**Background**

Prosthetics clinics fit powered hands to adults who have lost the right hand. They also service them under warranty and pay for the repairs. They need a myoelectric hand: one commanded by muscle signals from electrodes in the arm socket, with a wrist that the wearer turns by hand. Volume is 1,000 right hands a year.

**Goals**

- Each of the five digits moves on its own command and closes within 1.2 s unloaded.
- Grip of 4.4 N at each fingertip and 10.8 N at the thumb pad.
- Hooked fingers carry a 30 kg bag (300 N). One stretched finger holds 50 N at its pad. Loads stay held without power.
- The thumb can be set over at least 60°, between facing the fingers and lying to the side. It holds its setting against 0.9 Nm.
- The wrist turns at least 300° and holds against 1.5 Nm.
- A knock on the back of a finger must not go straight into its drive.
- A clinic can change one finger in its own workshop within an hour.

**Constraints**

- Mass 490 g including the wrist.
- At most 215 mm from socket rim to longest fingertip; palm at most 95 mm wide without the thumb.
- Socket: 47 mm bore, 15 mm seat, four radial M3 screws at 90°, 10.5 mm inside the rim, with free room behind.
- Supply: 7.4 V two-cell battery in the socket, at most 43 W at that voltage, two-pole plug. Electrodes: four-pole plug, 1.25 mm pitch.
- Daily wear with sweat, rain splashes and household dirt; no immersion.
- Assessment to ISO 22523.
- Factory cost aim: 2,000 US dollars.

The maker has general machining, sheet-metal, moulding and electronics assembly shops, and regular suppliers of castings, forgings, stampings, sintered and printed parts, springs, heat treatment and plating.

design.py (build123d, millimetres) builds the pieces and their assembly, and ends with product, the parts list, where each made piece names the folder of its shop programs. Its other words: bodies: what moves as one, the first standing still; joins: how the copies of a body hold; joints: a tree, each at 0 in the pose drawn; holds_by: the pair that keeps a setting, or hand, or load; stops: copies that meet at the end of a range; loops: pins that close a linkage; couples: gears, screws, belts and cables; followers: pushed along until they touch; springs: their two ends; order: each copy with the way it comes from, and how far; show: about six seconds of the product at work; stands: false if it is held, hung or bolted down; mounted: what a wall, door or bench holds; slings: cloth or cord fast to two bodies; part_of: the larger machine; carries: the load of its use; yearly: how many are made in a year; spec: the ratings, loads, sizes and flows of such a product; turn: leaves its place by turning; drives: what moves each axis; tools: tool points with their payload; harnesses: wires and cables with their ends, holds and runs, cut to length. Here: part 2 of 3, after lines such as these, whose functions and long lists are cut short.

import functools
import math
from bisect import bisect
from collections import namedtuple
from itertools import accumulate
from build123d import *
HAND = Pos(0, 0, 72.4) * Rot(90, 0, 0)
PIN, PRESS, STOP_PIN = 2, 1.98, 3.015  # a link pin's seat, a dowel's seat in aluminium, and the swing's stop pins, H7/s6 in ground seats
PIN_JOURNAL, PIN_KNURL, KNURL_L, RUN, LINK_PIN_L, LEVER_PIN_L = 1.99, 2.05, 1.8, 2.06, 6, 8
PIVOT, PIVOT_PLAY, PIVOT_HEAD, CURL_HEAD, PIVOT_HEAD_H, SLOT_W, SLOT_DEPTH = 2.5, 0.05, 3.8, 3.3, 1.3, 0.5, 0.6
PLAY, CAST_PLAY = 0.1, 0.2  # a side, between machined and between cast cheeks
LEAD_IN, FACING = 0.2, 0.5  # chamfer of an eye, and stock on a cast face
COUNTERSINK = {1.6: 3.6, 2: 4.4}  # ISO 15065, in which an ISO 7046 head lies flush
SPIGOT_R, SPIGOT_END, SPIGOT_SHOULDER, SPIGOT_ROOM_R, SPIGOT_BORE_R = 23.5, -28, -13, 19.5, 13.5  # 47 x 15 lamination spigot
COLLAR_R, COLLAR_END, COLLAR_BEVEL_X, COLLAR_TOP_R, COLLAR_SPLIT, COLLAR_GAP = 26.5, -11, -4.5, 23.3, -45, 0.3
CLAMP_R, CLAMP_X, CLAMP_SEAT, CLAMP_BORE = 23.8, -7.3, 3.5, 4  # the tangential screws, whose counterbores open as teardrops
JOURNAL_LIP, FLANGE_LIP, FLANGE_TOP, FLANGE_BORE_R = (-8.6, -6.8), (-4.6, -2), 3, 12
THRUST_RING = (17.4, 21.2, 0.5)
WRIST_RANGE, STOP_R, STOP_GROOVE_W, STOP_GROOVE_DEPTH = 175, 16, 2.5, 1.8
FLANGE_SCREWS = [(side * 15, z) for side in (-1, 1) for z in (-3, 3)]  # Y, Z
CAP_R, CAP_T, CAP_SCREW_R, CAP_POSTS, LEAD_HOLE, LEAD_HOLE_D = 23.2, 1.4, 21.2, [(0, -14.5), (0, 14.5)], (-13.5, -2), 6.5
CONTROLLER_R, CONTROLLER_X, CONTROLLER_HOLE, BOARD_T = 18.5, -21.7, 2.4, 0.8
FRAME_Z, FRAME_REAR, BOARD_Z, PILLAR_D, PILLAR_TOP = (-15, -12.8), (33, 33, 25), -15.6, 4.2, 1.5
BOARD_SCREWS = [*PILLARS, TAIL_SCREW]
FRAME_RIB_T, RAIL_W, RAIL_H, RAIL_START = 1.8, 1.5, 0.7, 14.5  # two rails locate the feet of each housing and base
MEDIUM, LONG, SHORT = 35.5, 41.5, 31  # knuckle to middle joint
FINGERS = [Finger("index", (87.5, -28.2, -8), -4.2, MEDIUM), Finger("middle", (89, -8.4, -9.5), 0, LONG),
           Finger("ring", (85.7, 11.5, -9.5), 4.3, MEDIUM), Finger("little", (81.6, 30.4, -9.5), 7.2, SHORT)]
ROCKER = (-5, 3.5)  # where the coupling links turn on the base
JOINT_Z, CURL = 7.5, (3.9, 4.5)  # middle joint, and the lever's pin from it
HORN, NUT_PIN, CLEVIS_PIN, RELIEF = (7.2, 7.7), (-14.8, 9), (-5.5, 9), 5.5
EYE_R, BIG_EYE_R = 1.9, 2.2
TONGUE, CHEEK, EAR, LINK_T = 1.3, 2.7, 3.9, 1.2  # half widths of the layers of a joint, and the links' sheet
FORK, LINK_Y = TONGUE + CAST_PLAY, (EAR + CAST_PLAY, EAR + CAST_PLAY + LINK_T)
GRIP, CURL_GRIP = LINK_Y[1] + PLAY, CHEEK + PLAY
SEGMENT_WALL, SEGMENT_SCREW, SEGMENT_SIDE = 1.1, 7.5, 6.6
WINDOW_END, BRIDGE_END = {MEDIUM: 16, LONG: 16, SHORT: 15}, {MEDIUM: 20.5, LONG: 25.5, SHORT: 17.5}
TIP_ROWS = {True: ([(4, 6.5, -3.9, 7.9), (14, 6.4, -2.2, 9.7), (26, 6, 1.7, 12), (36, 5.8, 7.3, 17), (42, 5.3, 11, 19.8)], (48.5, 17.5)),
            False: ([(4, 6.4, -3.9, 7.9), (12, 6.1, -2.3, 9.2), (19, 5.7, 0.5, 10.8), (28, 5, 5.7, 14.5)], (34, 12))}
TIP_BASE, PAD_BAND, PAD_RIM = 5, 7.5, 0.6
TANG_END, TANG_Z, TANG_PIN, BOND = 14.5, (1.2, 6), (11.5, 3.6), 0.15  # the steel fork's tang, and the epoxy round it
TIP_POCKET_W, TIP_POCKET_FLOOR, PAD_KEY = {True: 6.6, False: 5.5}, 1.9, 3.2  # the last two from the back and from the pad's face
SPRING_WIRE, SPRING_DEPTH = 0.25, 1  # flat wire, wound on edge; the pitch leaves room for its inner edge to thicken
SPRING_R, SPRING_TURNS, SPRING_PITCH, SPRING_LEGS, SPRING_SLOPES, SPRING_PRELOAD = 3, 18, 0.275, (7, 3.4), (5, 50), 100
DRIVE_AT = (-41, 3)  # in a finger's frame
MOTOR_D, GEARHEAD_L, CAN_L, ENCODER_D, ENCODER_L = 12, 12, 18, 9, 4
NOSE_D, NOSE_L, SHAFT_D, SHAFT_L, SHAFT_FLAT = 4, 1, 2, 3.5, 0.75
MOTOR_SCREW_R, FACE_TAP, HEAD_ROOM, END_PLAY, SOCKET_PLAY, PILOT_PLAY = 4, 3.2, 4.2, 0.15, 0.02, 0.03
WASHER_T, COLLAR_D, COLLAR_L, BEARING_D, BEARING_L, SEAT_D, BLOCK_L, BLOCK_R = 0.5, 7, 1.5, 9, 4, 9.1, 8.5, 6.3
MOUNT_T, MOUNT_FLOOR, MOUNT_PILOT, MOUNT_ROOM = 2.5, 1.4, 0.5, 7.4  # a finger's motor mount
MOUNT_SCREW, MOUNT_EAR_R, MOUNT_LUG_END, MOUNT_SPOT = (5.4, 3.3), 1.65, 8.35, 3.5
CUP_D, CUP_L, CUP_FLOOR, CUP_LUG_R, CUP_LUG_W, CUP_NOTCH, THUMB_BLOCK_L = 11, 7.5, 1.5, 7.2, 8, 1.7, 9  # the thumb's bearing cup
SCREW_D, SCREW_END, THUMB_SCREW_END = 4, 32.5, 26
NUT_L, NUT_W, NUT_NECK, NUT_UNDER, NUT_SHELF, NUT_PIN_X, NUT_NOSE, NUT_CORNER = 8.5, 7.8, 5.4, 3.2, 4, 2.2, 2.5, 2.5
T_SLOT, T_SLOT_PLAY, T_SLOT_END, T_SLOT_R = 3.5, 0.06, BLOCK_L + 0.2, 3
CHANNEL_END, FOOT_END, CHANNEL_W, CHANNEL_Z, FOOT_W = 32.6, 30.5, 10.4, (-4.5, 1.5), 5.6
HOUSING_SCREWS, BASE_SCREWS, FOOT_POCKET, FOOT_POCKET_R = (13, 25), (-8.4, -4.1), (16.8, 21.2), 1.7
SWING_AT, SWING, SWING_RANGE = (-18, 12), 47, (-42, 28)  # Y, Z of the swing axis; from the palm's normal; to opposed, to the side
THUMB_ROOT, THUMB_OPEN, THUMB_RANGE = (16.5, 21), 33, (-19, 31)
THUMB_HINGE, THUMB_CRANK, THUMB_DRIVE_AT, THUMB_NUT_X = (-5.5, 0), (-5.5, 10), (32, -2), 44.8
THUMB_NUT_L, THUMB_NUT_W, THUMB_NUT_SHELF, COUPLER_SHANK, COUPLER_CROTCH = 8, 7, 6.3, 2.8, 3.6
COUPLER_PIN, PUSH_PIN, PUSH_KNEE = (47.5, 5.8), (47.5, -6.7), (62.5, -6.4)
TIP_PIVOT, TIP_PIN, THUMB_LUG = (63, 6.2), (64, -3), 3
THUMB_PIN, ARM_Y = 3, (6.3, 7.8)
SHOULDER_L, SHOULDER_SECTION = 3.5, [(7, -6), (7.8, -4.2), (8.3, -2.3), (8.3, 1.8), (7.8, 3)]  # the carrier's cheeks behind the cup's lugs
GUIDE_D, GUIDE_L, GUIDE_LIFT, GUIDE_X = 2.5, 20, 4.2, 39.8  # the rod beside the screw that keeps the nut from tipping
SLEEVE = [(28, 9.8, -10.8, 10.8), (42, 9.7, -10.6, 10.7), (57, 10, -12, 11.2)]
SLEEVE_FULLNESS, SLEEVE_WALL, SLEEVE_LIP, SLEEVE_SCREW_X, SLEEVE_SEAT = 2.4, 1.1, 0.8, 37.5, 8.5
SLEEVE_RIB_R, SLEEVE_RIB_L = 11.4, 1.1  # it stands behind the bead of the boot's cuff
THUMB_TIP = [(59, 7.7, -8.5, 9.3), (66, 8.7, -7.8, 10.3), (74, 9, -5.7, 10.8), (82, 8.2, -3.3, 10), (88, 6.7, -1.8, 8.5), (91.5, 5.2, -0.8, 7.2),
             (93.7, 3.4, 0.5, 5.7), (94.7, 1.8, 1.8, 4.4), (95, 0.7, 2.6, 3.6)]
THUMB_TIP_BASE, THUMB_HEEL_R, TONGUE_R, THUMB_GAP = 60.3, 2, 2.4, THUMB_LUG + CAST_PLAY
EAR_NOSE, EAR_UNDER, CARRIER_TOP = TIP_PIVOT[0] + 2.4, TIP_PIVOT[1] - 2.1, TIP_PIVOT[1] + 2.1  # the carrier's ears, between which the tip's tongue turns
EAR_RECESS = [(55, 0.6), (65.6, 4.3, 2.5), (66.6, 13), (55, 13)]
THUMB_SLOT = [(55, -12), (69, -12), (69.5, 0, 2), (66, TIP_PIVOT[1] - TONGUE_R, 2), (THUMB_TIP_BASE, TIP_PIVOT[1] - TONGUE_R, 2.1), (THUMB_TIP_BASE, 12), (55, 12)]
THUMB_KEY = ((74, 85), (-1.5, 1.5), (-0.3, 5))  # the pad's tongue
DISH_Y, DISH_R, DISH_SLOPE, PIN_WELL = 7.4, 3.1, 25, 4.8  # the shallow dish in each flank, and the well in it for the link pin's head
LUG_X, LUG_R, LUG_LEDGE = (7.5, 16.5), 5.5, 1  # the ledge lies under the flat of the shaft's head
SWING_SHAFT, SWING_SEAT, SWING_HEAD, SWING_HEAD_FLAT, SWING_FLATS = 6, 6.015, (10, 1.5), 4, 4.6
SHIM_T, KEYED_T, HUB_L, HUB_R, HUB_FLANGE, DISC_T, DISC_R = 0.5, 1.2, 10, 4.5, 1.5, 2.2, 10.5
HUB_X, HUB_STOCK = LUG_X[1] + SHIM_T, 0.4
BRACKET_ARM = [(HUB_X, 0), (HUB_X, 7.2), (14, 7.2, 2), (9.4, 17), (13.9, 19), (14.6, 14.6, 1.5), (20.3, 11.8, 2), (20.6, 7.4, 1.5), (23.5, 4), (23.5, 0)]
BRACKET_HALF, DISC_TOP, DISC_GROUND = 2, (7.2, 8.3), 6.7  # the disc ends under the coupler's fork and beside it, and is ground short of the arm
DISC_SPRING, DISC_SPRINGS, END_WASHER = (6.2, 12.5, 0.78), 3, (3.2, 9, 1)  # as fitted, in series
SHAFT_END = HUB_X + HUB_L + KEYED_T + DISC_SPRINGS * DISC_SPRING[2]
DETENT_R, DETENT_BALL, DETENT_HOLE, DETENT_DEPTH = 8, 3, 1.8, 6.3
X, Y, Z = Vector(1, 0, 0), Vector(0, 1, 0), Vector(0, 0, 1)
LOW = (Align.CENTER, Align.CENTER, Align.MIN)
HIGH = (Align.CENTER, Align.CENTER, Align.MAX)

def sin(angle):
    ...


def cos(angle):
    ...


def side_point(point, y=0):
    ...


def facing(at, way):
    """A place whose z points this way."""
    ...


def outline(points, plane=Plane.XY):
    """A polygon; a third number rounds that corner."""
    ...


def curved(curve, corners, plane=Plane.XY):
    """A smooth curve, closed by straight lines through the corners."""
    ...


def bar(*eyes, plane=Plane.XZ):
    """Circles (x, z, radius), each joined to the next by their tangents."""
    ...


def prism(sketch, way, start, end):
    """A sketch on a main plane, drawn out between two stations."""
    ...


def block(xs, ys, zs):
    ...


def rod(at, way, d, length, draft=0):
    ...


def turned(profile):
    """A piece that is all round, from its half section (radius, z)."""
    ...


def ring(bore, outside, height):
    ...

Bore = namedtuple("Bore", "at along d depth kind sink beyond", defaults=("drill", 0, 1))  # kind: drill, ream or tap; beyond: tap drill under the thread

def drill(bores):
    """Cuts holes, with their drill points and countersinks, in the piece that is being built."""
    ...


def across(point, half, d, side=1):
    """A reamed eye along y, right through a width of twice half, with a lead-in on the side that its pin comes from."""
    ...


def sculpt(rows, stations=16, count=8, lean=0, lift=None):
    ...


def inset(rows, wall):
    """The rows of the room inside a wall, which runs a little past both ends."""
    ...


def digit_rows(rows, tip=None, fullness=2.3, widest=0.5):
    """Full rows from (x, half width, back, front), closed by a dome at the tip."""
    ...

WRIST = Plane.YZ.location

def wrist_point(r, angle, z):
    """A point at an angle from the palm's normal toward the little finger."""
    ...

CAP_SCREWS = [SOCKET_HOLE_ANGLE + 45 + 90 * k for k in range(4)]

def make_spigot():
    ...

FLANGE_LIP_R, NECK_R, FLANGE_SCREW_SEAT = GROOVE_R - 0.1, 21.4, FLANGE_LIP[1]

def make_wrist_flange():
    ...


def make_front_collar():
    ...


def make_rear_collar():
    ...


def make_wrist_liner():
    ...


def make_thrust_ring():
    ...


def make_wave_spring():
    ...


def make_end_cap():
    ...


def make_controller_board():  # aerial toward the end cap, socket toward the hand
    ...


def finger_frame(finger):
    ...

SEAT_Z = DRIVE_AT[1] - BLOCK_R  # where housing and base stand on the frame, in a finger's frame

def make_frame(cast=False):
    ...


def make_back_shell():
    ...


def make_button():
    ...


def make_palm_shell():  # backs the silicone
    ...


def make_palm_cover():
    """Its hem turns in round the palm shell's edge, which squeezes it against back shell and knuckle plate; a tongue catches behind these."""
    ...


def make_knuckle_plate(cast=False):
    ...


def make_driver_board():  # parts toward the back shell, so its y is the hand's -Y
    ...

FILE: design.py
def make_motor_shaft():
    with BuildPart() as shaft:
        add(rod((0, 0, -2), Z, SHAFT_D, 2 + NOSE_L + SHAFT_L))
        add(block((-1, 1), (SHAFT_FLAT, 2), (NOSE_L, NOSE_L + SHAFT_L)), mode=Mode.SUBTRACT)
    return shaft.part


RACE_T = 1.2


def make_thrust_bearing():  # F4-9M: its balls and standing race
    return ring(SCREW_D + 0.2, BEARING_D, BEARING_L - RACE_T)


def make_thrust_race():
    return ring(SCREW_D, BEARING_D - 0.2, RACE_T)


def make_thrust_washer(thumb=False):
    return ring(SCREW_D + 0.2, BEARING_D, WASHER_T) if thumb else ring(SHAFT_D + 0.1, NOSE_D - 0.1, WASHER_T)


def collar_start(thumb):
    """A finger's screw is pulled, so its bearing lies ahead of the collar; the thumb's is pushed, and stands on the cup's floor."""
    return CUP_FLOOR + BEARING_L if thumb else NOSE_L + WASHER_T + END_PLAY


def seat_depth(thumb):
    return collar_start(thumb) + COLLAR_L + (END_PLAY + WASHER_T if thumb else BEARING_L)


JOURNAL_D = SCREW_D - 0.02


def screw_profile(thumb):
    """From the tip back."""
    end, collar, r = THUMB_SCREW_END if thumb else SCREW_END, collar_start(thumb), JOURNAL_D / 2
    tail = [(r, collar), (r, collar_start(False))] if thumb else []
    return [(r - 0.5, end), (r, end - 0.5), (r, collar + COLLAR_L), (COLLAR_D / 2, collar + COLLAR_L), (COLLAR_D / 2, collar), *tail]


SOCKET_END, SOCKET_PILOT_END = NOSE_L + SHAFT_L + 0.3, NOSE_L + SHAFT_L + 1.5


def shaft_socket():
    """The screw is driven by the shaft's flat and floats along it, so that its collar always finds the thrust bearing."""
    with BuildSketch() as socket:
        Circle(SHAFT_D / 2 + SOCKET_PLAY)
        split(bisect_by=Plane.XZ.offset(-SHAFT_FLAT - SOCKET_PLAY))
    return socket.sketch


def make_lead_screw(thumb=False):
    profile = screw_profile(thumb)
    with BuildPart() as screw:
        revolve(outline([(0, profile[0][1]), *profile, (0, profile[-1][1])], Plane.XZ), Axis.Z)
        drill([Bore((0, 0, 0), Z, 2 * SHAFT_FLAT, SOCKET_PILOT_END)])
        extrude(shaft_socket(), SOCKET_END, dir=Z, mode=Mode.SUBTRACT)
    return screw.part


def make_thumb_lead_screw():
    return make_lead_screw(thumb=True)


def motor_holes(floor, way):
    """Two screws into the gearhead's face hold the motor, with its lead always the same way."""
    return [Bore(way * side * MOTOR_SCREW_R + Z * floor, -Z, 1.7, floor + 0.2, sink=COUNTERSINK[1.6]) for side in (-1, 1)]


MOUNT_SCREWS = [(side * MOUNT_SCREW[0], MOUNT_SCREW[1]) for side in (-1, 1)]


def mount_holes():
    return [*motor_holes(MOUNT_FLOOR, X), *(Bore((*p, MOUNT_T), -Z, 1.6, MOUNT_T + 0.7, "tap") for p in MOUNT_SCREWS)]


def mount_plan():
    half, r = MOUNT_SCREW[0] + MOUNT_EAR_R, MOTOR_D / 2
    return outline([(-r, -r, 4.5), (r, -r, 4.5), (half, 1.5), (half, r, 2.5), (-half, r, 2.5), (-half, 1.5)])


def make_motor_mount():
    """Screwed to the gearhead's face, piloted in the bearing's seat, and drawn to the housing by two screws. The lead screw's collar turns in it."""
    pilot, top = (SEAT_D - PILOT_PLAY) / 2, MOUNT_T + MOUNT_PILOT
    with BuildPart() as mount:
        extrude(mount_plan(), MOUNT_T, dir=Z)
        Cylinder(pilot, top, align=LOW)
        Hole((NOSE_D + PILOT_PLAY) / 2)
        add([rod((0, 0, MOUNT_FLOOR), Z, MOUNT_ROOM, top), *(rod(hole.at, Z, HEAD_ROOM, top) for hole in motor_holes(MOUNT_FLOOR, X))], mode=Mode.SUBTRACT)
        add(block((-MOTOR_SCREW_R, MOTOR_SCREW_R), (-HEAD_ROOM / 2, HEAD_ROOM / 2), (MOUNT_FLOOR, top)), mode=Mode.SUBTRACT)
        drill(mount_holes())
    return mount.part


CUP_R = (CUP_D - PILOT_PLAY) / 2
CUP_OUTSIDE = [(CUP_R - 0.3, CUP_L), (CUP_R, CUP_L - 0.3), (CUP_R, CUP_FLOOR), (CUP_LUG_R, CUP_FLOOR), (CUP_LUG_R, 0)]
CUP_NOTCH_AT = (-THUMB_DRIVE_AT[1], SLEEVE_SCREW_X - THUMB_DRIVE_AT[0] - 1)  # its middle and its floor


def make_bearing_cup():
    """Carries the thumb's thrust bearing on its floor and the gearhead behind it. It goes in with its lugs upright, a quarter turn sets them
    on the carrier's shoulders, and the sleeve's screws enter its notches. 50 N on the pad are 600 N here: 36 MPa on the shoulders, and none on a screw."""
    with BuildPart() as cup:
        revolve(outline([((NOSE_D + PILOT_PLAY) / 2, 0), ((NOSE_D + PILOT_PLAY) / 2, CUP_FLOOR), (SEAT_D / 2, CUP_FLOOR), (SEAT_D / 2, CUP_L), *CUP_OUTSIDE], Plane.XZ), Axis.Z)
        extrude(cup_plan(), CUP_L, dir=Z, mode=Mode.INTERSECT)
        with Locations((0, 0, CUP_FLOOR)):
            Box(HEAD_ROOM, 2 * CUP_D, CUP_L, align=LOW, mode=Mode.SUBTRACT)
        with Locations((0, *CUP_NOTCH_AT)):
            Box(2 * CUP_D, CUP_NOTCH, CUP_L, align=LOW, mode=Mode.SUBTRACT)
        drill(motor_holes(CUP_FLOOR, Y))
    return cup.part


def cup_plan():
    with BuildSketch() as plan:
        Circle(MOTOR_D / 2)
        Rectangle(2 * CUP_LUG_R + 2, CUP_LUG_W)
        fillet(plan.vertices().filter_by(lambda v: abs(v.X) < MOTOR_D / 2), 2)
    return plan.sketch


SCREW_BORE, HEEL_ROOM = SCREW_D + 0.1, 2 * T_SLOT_R


def housing_holes():
    return [Bore((x, 0, -BLOCK_R), Z, 2, 3.8, "tap", beyond=0.7) for x in HOUSING_SCREWS]


def make_drive_housing(cast=False):
    """x along the screw. Its T-slot keeps the nut from turning and tipping over the whole stroke, and ends astride the base's heel. Foot and both ends are milled."""
    stock = FACING * cast
    rear, foot = MOUNT_T - stock, FOOT_W / 2 + stock
    floor, slot, neck = -NUT_UNDER - T_SLOT_PLAY, NUT_W / 2 + PLAY, NUT_NECK / 2 + CAST_PLAY
    lug, top = (v + MOUNT_EAR_R for v in MOUNT_SCREW)
    with BuildPart() as housing:
        add(rod((rear, 0, 0), X, 2 * BLOCK_R, BLOCK_L - rear))
        add(prism(outline([(-lug, -0.3), (lug, -0.3), (lug, top, MOUNT_EAR_R), (-lug, top, MOUNT_EAR_R)], Plane.YZ), X, rear, BLOCK_L))
        add(block((rear, CHANNEL_END), (-CHANNEL_W / 2, CHANNEL_W / 2), CHANNEL_Z))
        add(block((rear, FOOT_END), (-FOOT_W / 2, FOOT_W / 2), (-BLOCK_R - stock, CHANNEL_Z[0])))
        add(block((BLOCK_L, CHANNEL_END), (-neck, neck), (floor + FACING, BLOCK_R)), mode=Mode.SUBTRACT)
        if cast:
            add(block((RAIL_START, FOOT_END + stock), (-foot, foot), (-BLOCK_R - stock, CHANNEL_Z[0])))
        else:
            add(prism(outline([(T_SLOT_END, -slot, T_SLOT_R), (CHANNEL_END, -slot), (CHANNEL_END, slot), (T_SLOT_END, slot, T_SLOT_R)]), Z, floor, floor + T_SLOT), mode=Mode.SUBTRACT)
            add(block((FOOT_END, CHANNEL_END), (-HEEL_ROOM / 2, HEEL_ROOM / 2), (-BLOCK_R, BLOCK_R)), mode=Mode.SUBTRACT)
            add([rod((0, 0, 0), X, SEAT_D, seat_depth(False)), rod((0, 0, 0), X, SCREW_BORE, BLOCK_L)], mode=Mode.SUBTRACT)
            for p in MOUNT_SCREWS:
                add([rod((0, *p), X, 1.7, BLOCK_L), rod((MOUNT_LUG_END, *p), X, MOUNT_SPOT, 1)], mode=Mode.SUBTRACT)
            drill(housing_holes())
        add(prism(bar(*((x, 0, FOOT_POCKET_R) for x in FOOT_POCKET), plane=Plane.XY), Z, -BLOCK_R - FACING, CHANNEL_Z[0] + PLAY), mode=Mode.SUBTRACT)
    return housing.part


NUT_LIFT = NUT_PIN[1] - DRIVE_AT[1]
NUT_WING = T_SLOT - 2 * T_SLOT_PLAY - NUT_UNDER
NUT_SECTION = [(NUT_W / 2, -NUT_UNDER), (NUT_W / 2, NUT_WING), (NUT_NECK / 2, NUT_WING), (NUT_NECK / 2, NUT_SHELF), (TONGUE, NUT_SHELF), (TONGUE, NUT_LIFT + EYE_R)]
THUMB_NUT_PINS = [(p[0] - THUMB_NUT_X, p[1] - THUMB_DRIVE_AT[1]) for p in (PUSH_PIN, COUPLER_PIN)]
THUMB_NUT_SECTION = [(TONGUE, THUMB_NUT_PINS[0][1] - EYE_R), (TONGUE, -2.6), (NUT_W / 2, -2.6), (NUT_W / 2, 5.6), (TONGUE, 5.6), (TONGUE, THUMB_NUT_PINS[1][1] + EYE_R)]


def nut_pins(thumb):
    return THUMB_NUT_PINS if thumb else [(NUT_PIN_X, NUT_LIFT)]


def nut_step(thumb):
    """x and z of the step ahead of the upper tongue."""
    return nut_pins(thumb)[-1][0] + NUT_NOSE, THUMB_NUT_SHELF if thumb else NUT_SHELF


def nut_holes(thumb):
    length = THUMB_NUT_L if thumb else NUT_L
    guide = [Bore((length, 0, GUIDE_LIFT), -X, GUIDE_D + 0.03, length + 0.2, "ream")] if thumb else []
    return [Bore((length, 0, 0), -X, SCREW_D, length + 1.4, "tap"), *guide, *(across(p, TONGUE, PIN)._replace(sink=0) for p in nut_pins(thumb))]


def nut_plan(thumb):
    """A finger's nut has a round tail, for the end of its T-slot."""
    length, half, corner = (THUMB_NUT_L, THUMB_NUT_W / 2, ()) if thumb else (NUT_L, NUT_W / 2, (NUT_CORNER,))
    return outline([(0, -half, *corner), (length, -half), (length, half), (0, half, *corner)])


def make_nut(thumb=False):
    half, (nose, shelf) = THUMB_NUT_SECTION if thumb else NUT_SECTION, nut_step(thumb)
    with BuildPart() as nut:
        extrude(outline(half + [(-y, z) for y, z in half[::-1]], Plane.YZ), NUT_L, dir=X)
        extrude(nut_plan(thumb), 12, both=True, mode=Mode.INTERSECT)
        add(block((nose, NUT_L), (-NUT_W, NUT_W), (shelf, 12)), mode=Mode.SUBTRACT)
        drill(nut_holes(thumb))
    return nut.part


def make_thumb_nut():
    return make_nut(thumb=True)


# ---- Fingers

CLEVIS_TONGUE = 1


def clevis_holes():
    return [across(NUT_PIN, CHEEK, RUN), across(CLEVIS_PIN, CLEVIS_TONGUE, PIN)]


def make_clevis(cast=False):
    """Its milled underside, from which the eyes are drilled, lies 0.1 over the nut's shelf and keeps it in line with the screw."""
    rear, crotch, waist = NUT_PIN[0] - 2.2, NUT_PIN[0] + 3.3, CLEVIS_PIN[0] - 2.3
    half = [(crotch, FORK), (rear, FORK), (rear, CHEEK), (waist - 1.2, CHEEK), (waist, CLEVIS_TONGUE), (0, CLEVIS_TONGUE)]
    with BuildPart() as clevis:
        extrude(bar((rear - 3, NUT_PIN[1], EYE_R), (*CLEVIS_PIN, EYE_R)), CHEEK, both=True)
        if cast:
            add(block((rear, CLEVIS_PIN[0]), (-CHEEK, CHEEK), (NUT_PIN[1] - EYE_R - FACING, NUT_PIN[1])))
        extrude(outline(half + [(x, -y) for x, y in half[::-1]]), 15, dir=Z, mode=Mode.INTERSECT)
        if not cast:
            drill(clevis_holes())
    return clevis.part


RELIEF_W = PIN + 0.1

RELIEF_END = tuple(Vector(HORN) + (Vector(CLEVIS_PIN) - Vector(HORN)).normalized() * RELIEF)[:2]
LINK_ROOF, LINK_FORK_END, LINK_BEVEL = 10.4, -1.8, 0.3


def drive_link_holes():
    return [across(CLEVIS_PIN, CHEEK, RUN)]


def make_drive_link(cast=False):
    """It only pulls: a knock on the back of the finger runs the lever's pin along the slot, and the tip gives way by 70 mm."""
    x, z = CLEVIS_PIN
    with BuildPart() as link:
        extrude(outline([(x - EYE_R, z - EYE_R + 0.2, 1.6), (HORN[0] + 2.2, HORN[1] - 2.2, 2), (HORN[0] + 2.2, 10.7), (HORN[0] + 1.2, 11.7), (x - EYE_R, z + EYE_R + 0.3, 1.6)], Plane.XZ), CHEEK, both=True)
        chamfer(link.faces().filter_by(Axis.Y).edges(), LINK_BEVEL)
        add(block((-10, LINK_FORK_END), (-CLEVIS_TONGUE - CAST_PLAY, CLEVIS_TONGUE + CAST_PLAY), (0, 15)), mode=Mode.SUBTRACT)
        add(block((LINK_FORK_END, 12), (-FORK, FORK), (0, LINK_ROOF)), mode=Mode.SUBTRACT)
        if not cast:
            extrude(bar((*HORN, RELIEF_W / 2), (*RELIEF_END, RELIEF_W / 2)), CHEEK, both=True, mode=Mode.SUBTRACT)
            drill(drive_link_holes())
    return link.part


BASE_FLOOR, BASE_STEP, BASE_REAR = -0.5, SEAT_Z + RAIL_H + CAST_PLAY, DRIVE_AT[0] + FOOT_END
BASE_CHEEK = (DRIVE_AT[0] + CHANNEL_END + 2 * CAST_PLAY, DRIVE_AT[1] + CHANNEL_Z[1])  # the cheeks' rear corner


def base_holes():
    taps = [Bore(side_point(ROCKER, side * EAR), -side * Y, 2, EAR - 0.7, "tap", beyond=0.7) for side in (-1, 1)]
    reliefs = [Bore(tap.at, tap.along, 2.05, 0.5) for tap in taps]
    return [across((0, 0), EAR, RUN), *reliefs, *taps, *(Bore((x, 0, SEAT_Z), Z, 2, 3.7, "tap", beyond=0.7) for x in BASE_SCREWS)]


def make_finger_base(cast=False):
    """Its milled heel butts on the housing, which takes the link's pull; its foot stands between the frame's rails."""
    rear, sole = BASE_REAR - FACING * cast, SEAT_Z - FACING * cast
    with BuildPart() as base:
        extrude(outline([(BASE_CHEEK[0], SEAT_Z), (2.3, SEAT_Z, 1.5), (2.3, 0.9, 2), (ROCKER[0] + 0.4, ROCKER[1] + 2.4, 2), BASE_CHEEK], Plane.XZ), EAR, both=True)
        add(block((rear, BASE_CHEEK[0]), (-FOOT_W / 2, FOOT_W / 2), (sole, BASE_FLOOR)))
        if cast:
            add(block((BASE_CHEEK[0], 0.8), (-EAR, EAR), (sole, SEAT_Z)))
        extrude(outline([(rear, BASE_FLOOR), (-2.9, BASE_FLOOR), (-2.5, BASE_FLOOR - 0.7), (-2.5, sole), (5, sole), (5, 10), (rear, 10)], Plane.XZ), FORK, both=True, mode=Mode.SUBTRACT)
        if not cast:
            add([block((rear, 5), sorted((side * FOOT_W / 2, side * EAR)), (SEAT_Z, BASE_STEP)) for side in (-1, 1)], mode=Mode.SUBTRACT)
            drill(base_holes())
    return base.part


LEVER_ROOT, LEVER_KNEE, LEVER_WEB_END = (6.5, -0.2), (14.2, 1.6), 10  # the cheeks dip under the drive link's nose when a knock folds the finger
LEVER_TIE, LEVER_TIE_D = (-3.6, 3.9), 1.6  # joins the cheeks behind the spring


def lever_arch(length):
    return [(length - 8.5, JOINT_Z), (length - 0.9, JOINT_Z + 5.7)]


def curl_pin(length):
    return (length + CURL[0], JOINT_Z + CURL[1])


def lever_holes(length):
    return [across((0, 0), TONGUE, PIN), across(HORN, TONGUE, PIN), across(curl_pin(length), CHEEK, PIVOT)]


def make_lever(length=MEDIUM, cast=False):
    """The driven bar of the crossed four-bar: a horn for the drive link, and two cheeks that arch over the spring."""
    with BuildPart() as lever:
        extrude(bar((*LEVER_ROOT, 2.4), (*LEVER_KNEE, 2.1), *((*p, 1.5) for p in lever_arch(length)), (*curl_pin(length), EYE_R)), CHEEK, both=True)
        add(rod(side_point(curl_pin(length), -CHEEK), Y, 2 * BIG_EYE_R, 2 * CHEEK))
        add(block((LEVER_WEB_END, 60), (-FORK, FORK), (-5, 20)), mode=Mode.SUBTRACT)
        add(rod((length + LEVER_TIE[0], -FORK, JOINT_Z + LEVER_TIE[1]), Y, LEVER_TIE_D, 2 * FORK))
        extrude(bar((*HORN, EYE_R), (0, 0, BIG_EYE_R)), TONGUE, both=True)
        extrude(outline([(0.5, -2), (LEVER_ROOT[0], -2), (LEVER_WEB_END - 1, 0.6), (HORN[0] + 1.7, HORN[1]), (1, 1)], Plane.XZ), TONGUE, both=True)
        if not cast:
            drill(lever_holes(length))
    return lever.part


def make_long_lever():
    return make_lever(LONG)


def make_short_lever():
    return make_lever(SHORT)


LINK_W = 3.2


def on_link(length, x):
    return (x, ROCKER[1] + (JOINT_Z - ROCKER[1]) * (x - ROCKER[0]) / (length - ROCKER[0]))


def segment_screw(length):
    return on_link(length, length - SEGMENT_SCREW)


def coupling_link_holes(length):
    return [*(Bore((*p, LINK_T), -Z, PIVOT, LINK_T + 0.2, "ream") for p in (ROCKER, (length, JOINT_Z))), Bore((*segment_screw(length), LINK_T), -Z, 1.6, LINK_T + 0.7, "tap")]


def make_coupling_link(length=MEDIUM):
    eyes = ROCKER, (length, JOINT_Z)
    with BuildPart() as link:
        extrude(bar(*((*eye, LINK_W / 2) for eye in eyes), plane=Plane.XY), LINK_T, dir=Z)
        with Locations(*eyes):
            Cylinder(BIG_EYE_R, LINK_T, align=LOW)
        drill(coupling_link_holes(length))
    return link.part


def make_long_coupling_link():
    return make_coupling_link(LONG)


def make_short_coupling_link():
    return make_coupling_link(SHORT)


def segment_rows(length):
    return [(0, -7.8, 7.8, -6, 12.7, 2.1, 3.6, 0.8), (6, -7.6, 7.6, -5, 12.7, 2.1, 3.4, 0.8), (15, -6.6, 6.6, -2, 12.9, 2.5, 3, 4.8),
            (length - 11, -6.5, 6.5, 3 - 40 / (length - 18), 13, 2.5, 2.8, 6.4), (length - 3, -6.5, 6.5, 2.8, 13.2, 2.5, 2.7, 7.2)]


def segment_holes(length):
    return [Bore(side_point(segment_screw(length), side * SEGMENT_SIDE), -side * Y, 1.8, 2, sink=COUNTERSINK[1.6]) for side in (-1, 1)]


def segment_skin(length):
    """The first segment before it is hollowed: flared at the knuckle, and cut back at both ends to let the finger fold."""
    with BuildPart() as skin:
        add(sculpt(segment_rows(length)))
        extrude(outline([(0.5, -9), (length - 4, -9), (length - 4, 8.6, 1.5), (BRIDGE_END[length] + 2, 11), (BRIDGE_END[length] - 2.8, 14.5), (11.5, 14.5), (0.5, 1.5, 3)], Plane.XZ), 10, both=True, mode=Mode.INTERSECT)
    return skin.part


def segment_room(length):
    """Its hollow, with seats for the coupling links, the window for the drive link and the one on the back."""
    with BuildPart() as room:
        add(sculpt(inset(segment_rows(length), SEGMENT_WALL)))
        add([block((-1, length), sorted((side * LINK_Y[1], side * 10)), (2.3, 15)) for side in (-1, 1)], mode=Mode.SUBTRACT)
        extrude(bar(*((*on_link(length, x), LINK_W / 2 + 2 * PLAY) for x in (2, length - 3))), LINK_Y[1], both=True)
        add(prism(outline([(-0.5, -3), (WINDOW_END[length], -3, 1), (WINDOW_END[length], 3, 1), (-0.5, 3)]), Z, -8, 15))
        if length == SHORT:  # the lever's arch comes under the bridge as the finger shuts
            add(block((BRIDGE_END[SHORT], length - 3), (-3.1, 3.1), (JOINT_Z, 15)))
    return room.part


def make_first_segment(length=MEDIUM):
    with BuildPart() as segment:
        add(segment_skin(length))
        add(segment_room(length), mode=Mode.SUBTRACT)
        drill(segment_holes(length))
    return segment.part


def make_long_first_segment():
    return make_first_segment(LONG)


def make_short_first_segment():
    return make_first_segment(SHORT)


@functools.cache
def tip_body(long, wall=0):
    """An outer segment with its pad, or what lies so far under the pad's sides; the pad's face is thicker."""
    rows, (x, z) = TIP_ROWS[long]
    rows = [(r[0] - wall / 2, r[1] - wall, r[2] + wall, r[3] - 1.5 * wall) for r in rows]
    return sculpt(digit_rows(rows, (x - 1.6 * wall, z - 0.7 * wall), widest=0.42), stations=26)


def tip_core(long):
    """The metal under the pad, with a flat where the pad is thickest"""
    x, z = TIP_ROWS[long][1]
    return tip_body(long, PAD_WALL) & block((0, x - 3), (-10, 10), (-10, z - 0.8))


def tip_back(long):
    """Where the metal shows, on the back beyond the pad's band."""
    rows, (x, z) = TIP_ROWS[long]
    line = [(PAD_BAND, -0.2), *((r[0], r[2] + 0.3 * (r[3] - r[2])) for r in rows[1:]), (x + 1, z - 1.5)]
    return prism(curved(line, [(x + 1, -10), (PAD_BAND, -10)], Plane.XZ), Y, -10, 10)


def tip_mouth():
    """Cuts the base square, and slants it on the palm side."""
    return prism(outline([(-3, -8), (TIP_BASE, -8), (TIP_BASE, 1.7, 3), (TIP_BASE + 7, 12), (-3, 12)], Plane.XZ), Y, -10, 10)


SPRING_WAYS = [Vector(cos(slope), 0, sin(slope)) for slope in SPRING_SLOPES]
SPRING_WINDING = 360 * SPRING_TURNS + SPRING_SLOPES[1] - SPRING_SLOPES[0]
SPRING_HALF = Y * (SPRING_WINDING / 360 * SPRING_PITCH / 2)
SPRING_ENDS = [Y.cross(along) * SPRING_R + (along * leg - SPRING_HALF) * side for along, leg, side in zip(SPRING_WAYS, SPRING_LEGS, (-1, 1))]
PAD_WALL = 1


def tip_pocket(long, key=False):
    """It lightens the outer segment, and its upper part takes the pad's key"""
    floor = [(x + (k == 0), front - PAD_KEY if key else back + TIP_POCKET_FLOOR) for k, (x, _, back, front) in enumerate(TIP_ROWS[long][0][1:4])]
    floor = [(*floor[0], 0.8), floor[1], (*floor[2], 0.8)]
    return prism(outline([*floor, (floor[-1][0], 30), (floor[0][0], 30)], Plane.XZ), Y, -TIP_POCKET_W[long] / 2, TIP_POCKET_W[long] / 2)


def tip_fork_holes():
    return [across((0, 0), EAR, PIVOT), across(CURL, TONGUE, PIVOT), across(TANG_PIN, TONGUE, RUN)]


def spring_seat():
    """The ramp between the ears, on which the spring's leg lies"""
    along = SPRING_WAYS[1]
    start, end = (SPRING_ENDS[1] + Y.cross(along) * SPRING_DEPTH / 2 + along * s for s in (-1.8, 1))
    return outline([(start.X, start.Z), (end.X, end.Z), (end.X, -1.8), (start.X, -1.8)], Plane.XZ)


def make_tip_fork(cast=False):
    """The hardened root of an outer segment; its origin is the middle joint. In the fist, 50 N on the pad put 460 N across the ears: 350 MPa at their roots."""
    with BuildPart() as fork:
        add(tip_core(long=False))
        add(block((0, PAD_BAND), (-10, 10), (-10, CURL[1])).cut(tip_mouth()), mode=Mode.INTERSECT)
        for side in (-1, 1):
            add(prism(bar((0, 0, BIG_EYE_R), (TIP_BASE + 1, 0.4, BIG_EYE_R)), side * Y, CURL_GRIP, EAR) & tip_mouth())
        extrude(spring_seat(), CURL_GRIP, both=True)
        extrude(bar((*CURL, BIG_EYE_R), (PAD_BAND - 2, CURL[1], 1.9)), TONGUE, both=True)
        extrude(outline([(CURL[0], -1.5), (PAD_BAND - 1, TANG_Z[0]), (TANG_END, TANG_Z[0]), (TANG_END, TANG_Z[1]), (CURL[0], TANG_Z[1])], Plane.XZ), TONGUE, both=True)
        if not cast:
            drill(tip_fork_holes())
    return fork.part


def tang_socket():
    return block((0, TANG_END + 2), (-TONGUE - BOND, TONGUE + BOND), (TANG_Z[0] - BOND, TANG_Z[1] + BOND))


def outer_segment_holes():
    return [across(TANG_PIN, GRIP + FACING, PRESS)._replace(sink=0)]


def make_outer_segment(long=True, cast=False):
    """Bonded and pinned on the fork's tang, which 50 N on the pad press into it with 75 MPa at its ends."""
    with BuildPart() as segment:
        add(tip_body(long))
        add(tip_back(long), mode=Mode.INTERSECT)
        add(tip_core(long))
        add([tip_mouth(), block((0, PAD_BAND), (-10, 10), (-10, 30)), tip_pocket(long), tang_socket()], mode=Mode.SUBTRACT)
        if not cast:
            drill(outer_segment_holes())
    return segment.part


def make_short_outer_segment():
    return make_outer_segment(long=False)


def make_finger_pad(long=True):
    """Its band closes round the segment's root, and its key lies in the segment's pocket."""
    with BuildPart() as pad:
        add(tip_body(long))
        add(tip_mouth(), mode=Mode.SUBTRACT)
        fillet(pad.edges().filter_by(GeomType.LINE, reverse=True).filter_by_position(Axis.X, 0, 2 * PAD_BAND), PAD_RIM)
        add(tip_back(long), mode=Mode.SUBTRACT)
        add(tip_core(long).cut(tip_pocket(long, key=True)), mode=Mode.SUBTRACT)
    return pad.part


def make_short_finger_pad():
    return make_finger_pad(long=False)


def make_finger_spring():
    """One leg lies on the first segment's floor and the other in the outer segment: it opens the finger."""
    with BuildPart() as spring:
        add(ring(2 * SPRING_R - SPRING_DEPTH - 0.02, 2 * SPRING_R + SPRING_DEPTH + 0.02, 2 * SPRING_HALF.Y + SPRING_PITCH).moved(facing(-SPRING_HALF - Y * SPRING_PITCH / 2, Y)))
        for end, along, leg, side in zip(SPRING_ENDS, SPRING_WAYS, SPRING_LEGS, (1, -1)):
            with BuildSketch(Plane(end, Y, side * along)):
                Rectangle(SPRING_WIRE, SPRING_DEPTH)
            extrude(amount=leg)
    return spring.part


PIVOT_R = (PIVOT - PIVOT_PLAY) / 2
PIVOT_CROWN, CURL_CROWN = ([(head / 2, 0), (head / 2, PIVOT_HEAD_H - 0.4), (head / 2 - 0.4, PIVOT_HEAD_H)] for head in (PIVOT_HEAD, CURL_HEAD))
PIVOT_SHANK, CURL_SHANK = ([(PIVOT_R - LEAD_IN, -2 * grip), (PIVOT_R, 0.3 - 2 * grip), (PIVOT_R, 0)] for grip in (GRIP, CURL_GRIP))
STUB_L = GRIP - FORK - PLAY
STUB_SHANK = [(0.75, -STUB_L), (1, 0.25 - STUB_L), (1, EAR - GRIP), (PIVOT_R, EAR - GRIP), (PIVOT_R, 0)]
PIVOT_TAP, CURL_TAP = (Bore((0, 0, -2 * grip), Z, 1.6, 3.7, "tap") for grip in (GRIP, CURL_GRIP))


def slotted(shank, crown, holes=()):
    with BuildPart() as screw:
        revolve(outline([(0, shank[0][1]), *shank, *crown, (0, PIVOT_HEAD_H)], Plane.XZ), Axis.Z)
        with Locations((0, 0, PIVOT_HEAD_H)):
            Box(2 * PIVOT_HEAD, SLOT_W, SLOT_DEPTH, align=HIGH, mode=Mode.SUBTRACT)
        drill(holes)
    return screw.part


def pin_profile(length):
    r, knurl, end = PIN_JOURNAL / 2, KNURL_L / 2, length / 2
    half = [(PIN_KNURL / 2, knurl - PLAY), (r, knurl), (r, end - 0.3), (r - PLAY, end)]
    return [(radius, -z) for radius, z in half[::-1]] + half


def make_link_pin(length=LINK_PIN_L):  # its knurl is drawn plain
    return turned([(0, -length / 2), *pin_profile(length), (0, length / 2)])


def make_lever_pin():
    return make_link_pin(LEVER_PIN_L)


def make_pivot_pin():
    return slotted(PIVOT_SHANK, PIVOT_CROWN, [PIVOT_TAP])


def make_curl_pin():
    return slotted(CURL_SHANK, CURL_CROWN, [CURL_TAP])


def make_shoulder_screw():
    return slotted(STUB_SHANK, PIVOT_CROWN)


# ---- Thumb

BRACKET = Pos(0, *SWING_AT) * Rot(SWING, 0, 0)  # x along the swing axis, z toward the thumb
THUMB_ON_BRACKET = Pos(side_point(THUMB_ROOT)) * Rot(0, -THUMB_OPEN, 0) * Rot(180, 0, 0)
THUMB = BRACKET * THUMB_ON_BRACKET
THUMB_PIVOT, CRANK_PIN = (tuple((THUMB_ON_BRACKET * Pos(side_point(p))).position)[::2] for p in (THUMB_HINGE, THUMB_CRANK))
WIDE_FORK, WIDE_CHEEK = BRACKET_HALF + CAST_PLAY, BRACKET_HALF + CHEEK - TONGUE
STOP_SPREAD = math.degrees(math.asin((LUG_R + STOP_PIN / 2) / DETENT_R))
SWING_STOPS = (SWING + SWING_RANGE[0] - STOP_SPREAD, SWING + SWING_RANGE[1] + STOP_SPREAD)  # two pins that meet the lug's flanks


def on_disc(angle, x=HUB_X):
    """The point of the bracket's disc that lies over the detent ball when the thumb has swung so far."""
    return Vector(x, -DETENT_R * sin(angle), -DETENT_R * cos(angle))


def bracket_holes():
    detents = [Bore(on_disc(SWING + a), X, DETENT_HOLE, DISC_T + 0.2) for a in (0, *SWING_RANGE)]
    stops = [Bore(on_disc(a), X, THUMB_PIN, DISC_T + 0.2, "ream") for a in SWING_STOPS]
    return [Bore((HUB_X, 0, 0), X, SWING_SHAFT, HUB_L + 0.2, "ream"), across(THUMB_PIVOT, ARM_Y[0] - PLAY, THUMB_PIN + 0.03), across(CRANK_PIN, BRACKET_HALF, PIN), *detents, *stops]


def make_thumb_bracket(cast=False):
    """Both ends of its hub are ground for the friction washers."""
    stock = HUB_STOCK * cast
    with BuildPart() as bracket:
        add(rod((HUB_X, 0, 0), X, 2 * HUB_R, HUB_L))
        add(rod((HUB_X + DISC_T, 0, 0), -X, 2 * DISC_R, DISC_T + stock))
        add(block((0, HUB_X), (-DISC_R, DISC_R), (DISC_GROUND, DISC_R)), mode=Mode.SUBTRACT)
        add([block((0, HUB_X + HUB_L), (-half, half), (top, 12)) for half, top in zip((WIDE_CHEEK + CAST_PLAY, DISC_R), DISC_TOP)], mode=Mode.SUBTRACT)
        add(rod((HUB_X + HUB_L - HUB_FLANGE, 0, 0), X, DISC_SPRING[1], HUB_FLANGE + stock))
        extrude(outline(BRACKET_ARM, Plane.XZ), BRACKET_HALF, both=True)
        add(rod(side_point(THUMB_PIVOT, PLAY - ARM_Y[0]), Y, 5.4, 2 * (ARM_Y[0] - PLAY)))
        if not cast:
            drill(bracket_holes())
    return bracket.part


SWING_JOURNAL_R, SWING_REAR, SWING_FLATS_X = (SWING_SHAFT - PILOT_PLAY) / 2, LUG_X[0] - SWING_HEAD[1], HUB_X + HUB_L - 0.3
SWING_SHAFT_PROFILE = [(SWING_JOURNAL_R - LEAD_IN, SHAFT_END), (SWING_JOURNAL_R, SHAFT_END - LEAD_IN), (SWING_JOURNAL_R, HUB_X - PLAY), (SWING_SEAT / 2, LUG_X[1]),
                       (SWING_SEAT / 2, LUG_X[0]), (SWING_HEAD[0] / 2, LUG_X[0]), (SWING_HEAD[0] / 2, SWING_REAR)]
SWING_TAP = Bore((0, 0, SHAFT_END), -Z, 3, 6, "tap", beyond=1.5)


def make_swing_shaft():
    """z along the hand's X. Pressed through the frame's lug from behind, where its head's flat lies on a ledge; 50 N on the pad are 70 MPa at most in that seat.
    Its two flats hold the keyed washer, so the screw in its end takes no torque. That screw seats on the end, which sets the disc springs 0.66 down:
    610 N on two faces at radius 4.6 and friction 0.2 hold 1.1 Nm."""
    with BuildPart() as shaft:
        revolve(outline([(0, SHAFT_END), *SWING_SHAFT_PROFILE, (0, SWING_REAR)], Plane.XZ), Axis.Z)
        add(block((-6, 6), (-6, -SWING_HEAD_FLAT), (0, LUG_X[0])), mode=Mode.SUBTRACT)
        add([block((-6, 6), sorted((side * SWING_FLATS / 2, side * 6)), (SWING_FLATS_X, SHAFT_END)) for side in (-1, 1)], mode=Mode.SUBTRACT)
        drill([SWING_TAP])
    return shaft.part


def keyed_hole():
    with BuildSketch() as hole:
        Circle(SWING_SHAFT / 2 + PILOT_PLAY)
        Rectangle(2 * SWING_SHAFT, SWING_FLATS + 2 * SOCKET_PLAY, mode=Mode.INTERSECT)
    return hole.sketch


def make_keyed_washer():
    with BuildPart() as washer:
        Cylinder(DISC_SPRING[1] / 2, KEYED_T, align=LOW)
        extrude(keyed_hole(), KEYED_T, dir=Z, mode=Mode.SUBTRACT)
    return washer.part


CARRIER_BRIDGE, GUIDE_LUG, GUIDE_Z = (56.6, 58.4), (58.4, 60), THUMB_DRIVE_AT[1] + GUIDE_LIFT
MOTOR_ROOM, LUG_GROOVE_D, LUG_GROOVE_W = MOTOR_D + 2 * PLAY, 2 * (CUP_LUG_R + PLAY), CUP_FLOOR + 0.05


def carrier_holes():
    guide = Bore((GUIDE_LUG[1], 0, GUIDE_Z), -X, GUIDE_D - 0.02, GUIDE_LUG[1] - GUIDE_X + 0.3, "ream")
    taps = [Bore((SLEEVE_SCREW_X, side * SLEEVE_SEAT, 0), -side * Y, 1.6, 4.6, "tap") for side in (-1, 1)]
    return [across(THUMB_HINGE, ARM_Y[1], THUMB_PIN - 0.02), across(TIP_PIVOT, GRIP - PLAY, PIVOT, -1), guide, *taps]


def make_thumb_carrier(cast=False):
    root, rear, front = THUMB_HINGE[0] - 3, THUMB_DRIVE_AT[0], THUMB_DRIVE_AT[0] + THUMB_BLOCK_L
    face, guide, bridge, passage = side_point(THUMB_DRIVE_AT), THUMB_NUT_W / 2 + CAST_PLAY, CARRIER_BRIDGE, CUP_LUG_W / 2 + 0.3
    with BuildPart() as carrier:
        extrude(outline([(root, -2.9, 2.9), (rear - SHOULDER_L, -4.2), (rear - SHOULDER_L, 3), (root, 3, 2.9)], Plane.XZ), ARM_Y[1], both=True)
        add(block((root - 1, rear), (-ARM_Y[0], ARM_Y[0]), (-8, 8)), mode=Mode.SUBTRACT)
        add(prism(outline(SHOULDER_SECTION + [(-y, z) for y, z in SHOULDER_SECTION[::-1]], Plane.YZ), X, rear - SHOULDER_L, front))
        extrude(outline([(front - 6, -4.2), (front, -5.5), (54.5, -2.5), (bridge[1], EAR_UNDER, 2.5), (EAR_NOSE, EAR_UNDER, 2), (EAR_NOSE, CARRIER_TOP, 2),
                         (front + 2, CARRIER_TOP), (front - 6, 2.5)], Plane.XZ), guide + 1.3, both=True)
        add(rod(side_point(TIP_PIVOT, PLAY - GRIP), Y, PIVOT_HEAD, 2 * (GRIP - PLAY)))
        add([block((front, bridge[0]), (-guide, guide), (-8, 10)), block((rear, front), (-guide, guide), (3, 10)), block((0, rear + LUG_GROOVE_W), (-passage, passage), (-8, 10))], mode=Mode.SUBTRACT)
        add(block((bridge[0], GUIDE_LUG[1]), (-guide, guide), (-8, THUMB_DRIVE_AT[1] + THUMB_NUT_SHELF + CAST_PLAY)), mode=Mode.SUBTRACT)
        add(block((GUIDE_LUG[1], EAR_NOSE), (-THUMB_GAP - CAST_PLAY, THUMB_GAP + CAST_PLAY), (0, 10)), mode=Mode.SUBTRACT)
        add(block(GUIDE_LUG, (-2.4, 2.4), (GUIDE_Z - 2.3, TIP_PIVOT[1])))
        add(rod(face + X * THUMB_BLOCK_L, -X, 2 * BLOCK_R, THUMB_BLOCK_L - LUG_GROOVE_W + FACING * cast))
        add(block((SLEEVE_SCREW_X - 2.5, front), (-SLEEVE_SEAT, SLEEVE_SEAT), (-1.8, 1.8)))
        if not cast:
            add([rod(face, -X, MOTOR_ROOM, SHOULDER_L), rod(face, X, LUG_GROOVE_D, LUG_GROOVE_W), rod(face, X, CUP_D, seat_depth(True)), rod(face, X, SCREW_BORE, THUMB_BLOCK_L)], mode=Mode.SUBTRACT)
            drill(carrier_holes())
    return carrier.part


COUPLER_WAY = side_point(COUPLER_PIN) - side_point(THUMB_CRANK)
COUPLER_L = COUPLER_WAY.length


def thumb_coupler_holes():
    return [across((0, 0), WIDE_CHEEK, RUN), across((COUPLER_L, 0), CHEEK, RUN)]


def make_thumb_coupler(cast=False):
    """x from the bracket's pin to the nut's. Its two forks straddle their tongues, which keeps it on the pins."""
    wide, narrow = ([(COUPLER_CROTCH, gap), (-3, gap), (-3, cheek), (COUPLER_CROTCH + 1.5, cheek), (COUPLER_CROTCH + 4, COUPLER_SHANK / 2)] for gap, cheek in ((WIDE_FORK, WIDE_CHEEK), (FORK, CHEEK)))
    half = wide + [(COUPLER_L - x, y) for x, y in narrow[::-1]]
    with BuildPart() as coupler:
        extrude(bar((0, 0, PIN), (COUPLER_CROTCH, 0, COUPLER_SHANK / 2), (COUPLER_L - COUPLER_CROTCH, 0, COUPLER_SHANK / 2), (COUPLER_L, 0, PIN)), WIDE_CHEEK, both=True)
        extrude(outline(half + [(x, -y) for x, y in half[::-1]]), 3, both=True, mode=Mode.INTERSECT)
        if not cast:
            drill(thumb_coupler_holes())
    return coupler.part


PUSH_FORK_END = THUMB_NUT_X + THUMB_NUT_L + 0.7


def push_link_holes():
    return [across(PUSH_PIN, THUMB_LUG, RUN), across(TIP_PIN, THUMB_LUG, PIVOT, -1)]


def make_push_link(cast=False):
    """From the nut to the thumb's tip."""
    with BuildPart() as link:
        extrude(bar((*PUSH_PIN, EYE_R), (PUSH_PIN[0] + 4, PUSH_PIN[1] - 0.4, 1.4), (*PUSH_KNEE, 1.5), (*TIP_PIN, 2.4)), THUMB_LUG, both=True)
        add(block((40, PUSH_FORK_END), (-FORK, FORK), (-12, 0)), mode=Mode.SUBTRACT)
        if not cast:
            drill(push_link_holes())
    return link.part


def sleeve_body(wall=0):
    """The bore is straight, so that it slides over the carrier."""
    waist = SLEEVE[1]
    rows = [(x, waist[1] - wall, waist[2] + wall, waist[3] - wall) for x in (SLEEVE[0][0] - 1, SLEEVE[-1][0] + 1)] if wall else SLEEVE
    return sculpt(digit_rows(rows, fullness=SLEEVE_FULLNESS), stations=6)


def sleeve_skin():
    """Cut back on the pad's side, where the tip folds; the flared mouth is rounded, and a rib at the other end keeps the boot on."""
    end = SLEEVE[-1][0]
    with BuildPart() as skin:
        add(sleeve_body())
        add(prism(curved([(end - 0.2, -13), (end - 0.6, 0), (end - 3, 13)], [(end + 1, 13), (end + 1, -13)], Plane.XZ), Y, -12, 12), mode=Mode.SUBTRACT)
        fillet(skin.faces().sort_by(Axis.X)[-1].edges(), SLEEVE_LIP)
        add(rod((SLEEVE[0][0], 0, 0), X, 2 * SLEEVE_RIB_R, SLEEVE_RIB_L))
    return skin.part


def sleeve_holes():
    return [Bore((SLEEVE_SCREW_X, side * SLEEVE[1][1], 0), -side * Y, 1.8, 1.5, sink=COUNTERSINK[1.6]) for side in (-1, 1)]


def make_thumb_sleeve():
    with BuildPart() as sleeve:
        add(sleeve_skin())
        add(sleeve_body(SLEEVE_WALL), mode=Mode.SUBTRACT)
        drill(sleeve_holes())
    return sleeve.part


@functools.cache
def thumb_tip_body():
    return sculpt(digit_rows(THUMB_TIP, fullness=2.7, widest=0.62), stations=30)


def thumb_pad_zone():
    """The pad's share of the tip, with a tongue that keys it in."""
    with BuildPart() as zone:
        extrude(outline([(67.7, 15), (68.6, 0.2, 4.5), (88, 3, 20), (100, 1), (100, 15)], Plane.XZ), 10, both=True)
        add(block(*THUMB_KEY))
    return zone.part


def thumb_tip_holes():
    return [across(TIP_PIVOT, THUMB_GAP, PIVOT, -1), across(TIP_PIN, GRIP - PLAY, PIVOT, -1)]


def pin_well():
    seat, spread = GRIP - PLAY, 6
    return turned([(0, seat), (PIN_WELL / 2, seat, 0.5), (PIN_WELL / 2, DISH_Y), (DISH_R, DISH_Y, 2), (DISH_R + spread * cos(DISH_SLOPE), DISH_Y + spread * sin(DISH_SLOPE)), (0, 12)])


def make_thumb_tip(cast=False):
    """Its tongue turns between the carrier's ears, and the push link in the slot on its back."""
    x, z = TIP_PIVOT
    with BuildPart() as tip:
        add(thumb_tip_body())
        extrude(outline([(THUMB_TIP_BASE, -7, THUMB_HEEL_R), (x + 4, -11), (100, -11), (100, 12), (x + 5.5, 12), (THUMB_TIP_BASE, z + 1.4, TONGUE_R)], Plane.XZ), 10, both=True, mode=Mode.INTERSECT)
        add(thumb_pad_zone(), mode=Mode.SUBTRACT)
        extrude(outline(THUMB_SLOT, Plane.XZ), THUMB_GAP, both=True, mode=Mode.SUBTRACT)
        for side in (-1, 1):
            add(prism(outline(EAR_RECESS, Plane.XZ), side * Y, THUMB_GAP, 10), mode=Mode.SUBTRACT)
            add(pin_well().moved(facing(side_point(TIP_PIN), side * Y)), mode=Mode.SUBTRACT)
        if not cast:
            drill(thumb_tip_holes())
    return tip.part


def make_thumb_pad():
    with BuildPart() as pad:
        add(thumb_tip_body())
        add(thumb_pad_zone(), mode=Mode.INTERSECT)
    return pad.part


# ---- Standard parts

def cross_recess(top, span, depth):
    for plane in (Plane.XZ, Plane.YZ):
        extrude(outline([(-span / 2, top), (span / 2, top), (span / 6, top - depth), (-span / 6, top - depth)], plane), span / 9, both=True, mode=Mode.SUBTRACT)


def make_countersunk_screw(d, length):  # ISO 7046; its origin is the middle of the head's top
    head = {1.6: 3, 2: 3.8}[d]
    with BuildPart() as screw:
        add(turned([(0, -length), (d / 2 - 0.2, -length), (d / 2, 0.2 - length), (d / 2, (d - COUNTERSINK[d]) / 2), (head / 2, (head - COUNTERSINK[d]) / 2), (head / 2, 0), (0, 0)]))
        cross_recess(0, 1.1 * d, d / 2)
    return screw.part


def make_pan_screw(d, length):  # ISO 7045, and tapping screws
    with BuildPart() as screw:
        add(turned([(0, -length), (d / 2, -length), (d / 2, 0), (min(d, 2.1), 0), (min(d, 2.1), 0.8 * d, 0.45 * d), (0, 0.8 * d)]))
        cross_recess(0.8 * d, 1.1 * d, d / 2)
    return screw.part


def make_cap_screw(d, length):  # ISO 4762
    head, key = {1.6: (3, 1.5), 2: (3.8, 1.5), 2.5: (4.5, 2)}[d]
    with BuildPart() as screw:
        add(turned([(0, -length), (d / 2, -length), (d / 2, 0), (head / 2, 0), (head / 2, d), (0, d)]))
        with BuildSketch(Plane.XY.offset(d)):
            RegularPolygon(key / 2, 6, major_radius=False)
        extrude(amount=-d / 2, mode=Mode.SUBTRACT)
    return screw.part


def make_button_screw(d, length):  # ISO 7380
    with BuildPart() as screw:
        add(turned([(0, -length), (d / 2, -length), (d / 2, 0), (0.95 * d, 0), (0.95 * d, 0.1 * d), (0.6 * d, 0.55 * d, 0.3 * d), (0, 0.55 * d)]))
        with BuildSketch(Plane.XY.offset(0.55 * d)):
            RegularPolygon(d / 3, 6, major_radius=False)
        extrude(amount=-0.35 * d, mode=Mode.SUBTRACT)
    return screw.part


def make_dowel(d, length):  # ISO 8734
    return turned([(0, 0), (0.4 * d, 0), (d / 2, d / 10), (d / 2, length - d / 10), (0.4 * d, length), (0, length)])

def make_plug(width, height, length, poles):
    """A wire plug: the wires enter at z = 0, and the mouth is at the far end."""
    with BuildPart() as plug:
        Box(width, height, length, align=LOW)
        chamfer(plug.edges().filter_by(Axis.Z), 0.3)
        with Locations((0, height / 2, length / 2)):
            Box(width / 3, height / 3, length / 2)
        with Locations((0, 0, length)), GridLocations((width - 0.8) / poles, 0, poles, 1):
            Box((width - 0.8) / poles - 0.5, 0.65 * height, length / 2, align=HIGH, mode=Mode.SUBTRACT)
    return plug.part


# ---- Places

DIGITS = [HAND * finger_frame(f) for f in FINGERS]
DRIVES = [d * Pos(side_point(DRIVE_AT)) for d in DIGITS]
JOINTS = [d * Pos(f.length, 0, JOINT_Z) for d, f in zip(DIGITS, FINGERS)]
AT_WRIST, AT_BRACKET, AT_THUMB = HAND * WRIST, HAND * BRACKET, HAND * THUMB
SCREWS = [d * WRIST for d in (*DRIVES, AT_THUMB * Pos(side_point(THUMB_DRIVE_AT)))]
COLLARS = [AT_WRIST * Rot(0, 0, COLLAR_SPLIT + turn) for turn in (0, 180)]
PIVOTS = [*JOINTS, *(AT_THUMB * Pos(side_point(p)) * Rot(180, 0, 0) for p in (TIP_PIVOT, TIP_PIN))]
LINK_SIDES = [Pos(0, y, 0) * Rot(90, 0, 0) for y in (LINK_Y[1], -LINK_Y[0])]
SWING_AXIS = HAND * Pos(0, *SWING_AT) * WRIST
DETENT = HAND * Pos(0, SWING_AT[0], SWING_AT[1] - DETENT_R) * WRIST
POWER_PLUG = HAND * Plane((-38, -11.5, 9), x_dir=(1, 0, 0), z_dir=(0, -0.6, 0.8)).location
SIGNAL_PLUG = HAND * Plane((-47, 2, -5), x_dir=(0.6, 0.8, 0), z_dir=(-0.8, 0.6, 0)).location


def dowel(place, point, length=0):
    return place * facing(side_point(point, -length / 2), Y)


def screw_in(place, hole):
    return place * facing(hole.at, -hole.along)


if __name__ == "__main__":
    def copies(piece, places):
        return [place * piece for place in places]

    def of_length(length):
        return [d for d, f in zip(DIGITS, FINGERS) if f.length == length]

    assembly = Compound(children=[
        AT_WRIST * make_spigot(),  # Spigot-1
        AT_WRIST * make_end_cap(),  # End cap-1
        AT_WRIST * Pos(0, 0, CONTROLLER_X + BOARD_T) * Rot(180, 0, 0) * make_controller_board(),  # Controller board-1
        *copies(make_pan_screw(2.2, 6.5), [AT_WRIST * Pos(*p, CONTROLLER_X + BOARD_T) for p in CAP_POSTS]),  # Controller screw
        *copies(make_countersunk_screw(1.6, 5), [AT_WRIST * facing(wrist_point(CAP_SCREW_R, a, SPIGOT_END - CAP_T), -Z) for a in CAP_SCREWS]),  # Cap screw
        POWER_PLUG * make_plug(7.9, 7.3, 12.5, 2),  # Power plug-1
        SIGNAL_PLUG * make_plug(6.3, 2.8, 5, 4),  # Electrode plug-1
        COLLARS[0] * make_front_collar(),  # Front collar-1
        COLLARS[1] * make_rear_collar(),  # Rear collar-1
        *copies(make_cap_screw(2, 8), [COLLARS[1] * facing((side * CLAMP_R, CLAMP_SEAT, CLAMP_X), Y) for side in (-1, 1)]),  # Collar screw
        *copies(make_wrist_liner(), COLLARS),  # Wrist liner
        AT_WRIST * Pos(0, 0, JOURNAL_LIP[1]) * make_thrust_ring(),  # Friction ring-1
        AT_WRIST * Pos(0, 0, JOURNAL_LIP[1] + THRUST_RING[2]) * make_wave_spring(),  # Wave spring-1
        AT_WRIST * make_wrist_flange(),  # Wrist flange-1
        AT_WRIST * Pos(0, STOP_R, JOURNAL_LIP[1] - STOP_GROOVE_DEPTH + 0.3) * make_dowel(PIN, 8),  # Wrist stop pin-1
        *copies(make_cap_screw(2.5, 10), [AT_WRIST * facing((*p, FLANGE_SCREW_SEAT), -Z) for p in FLANGE_SCREWS]),  # Flange screw
        HAND * make_frame(),  # Frame-1
        HAND * make_knuckle_plate(),  # Knuckle plate-1
        HAND * make_back_shell(),  # Back shell-1
        HAND * make_button(),  # Button-1
        HAND * make_palm_shell(),  # Palm shell-1
        HAND * make_palm_cover(),  # Palm cover-1
        HAND * Pos(0, 0, BOARD_Z) * Rot(180, 0, 0) * make_driver_board(),  # Driver board-1
        *copies(make_pan_screw(2, 4), [HAND * facing((*p, BOARD_Z - BOARD_T), -Z) for p in BOARD_SCREWS]),  # Board screw
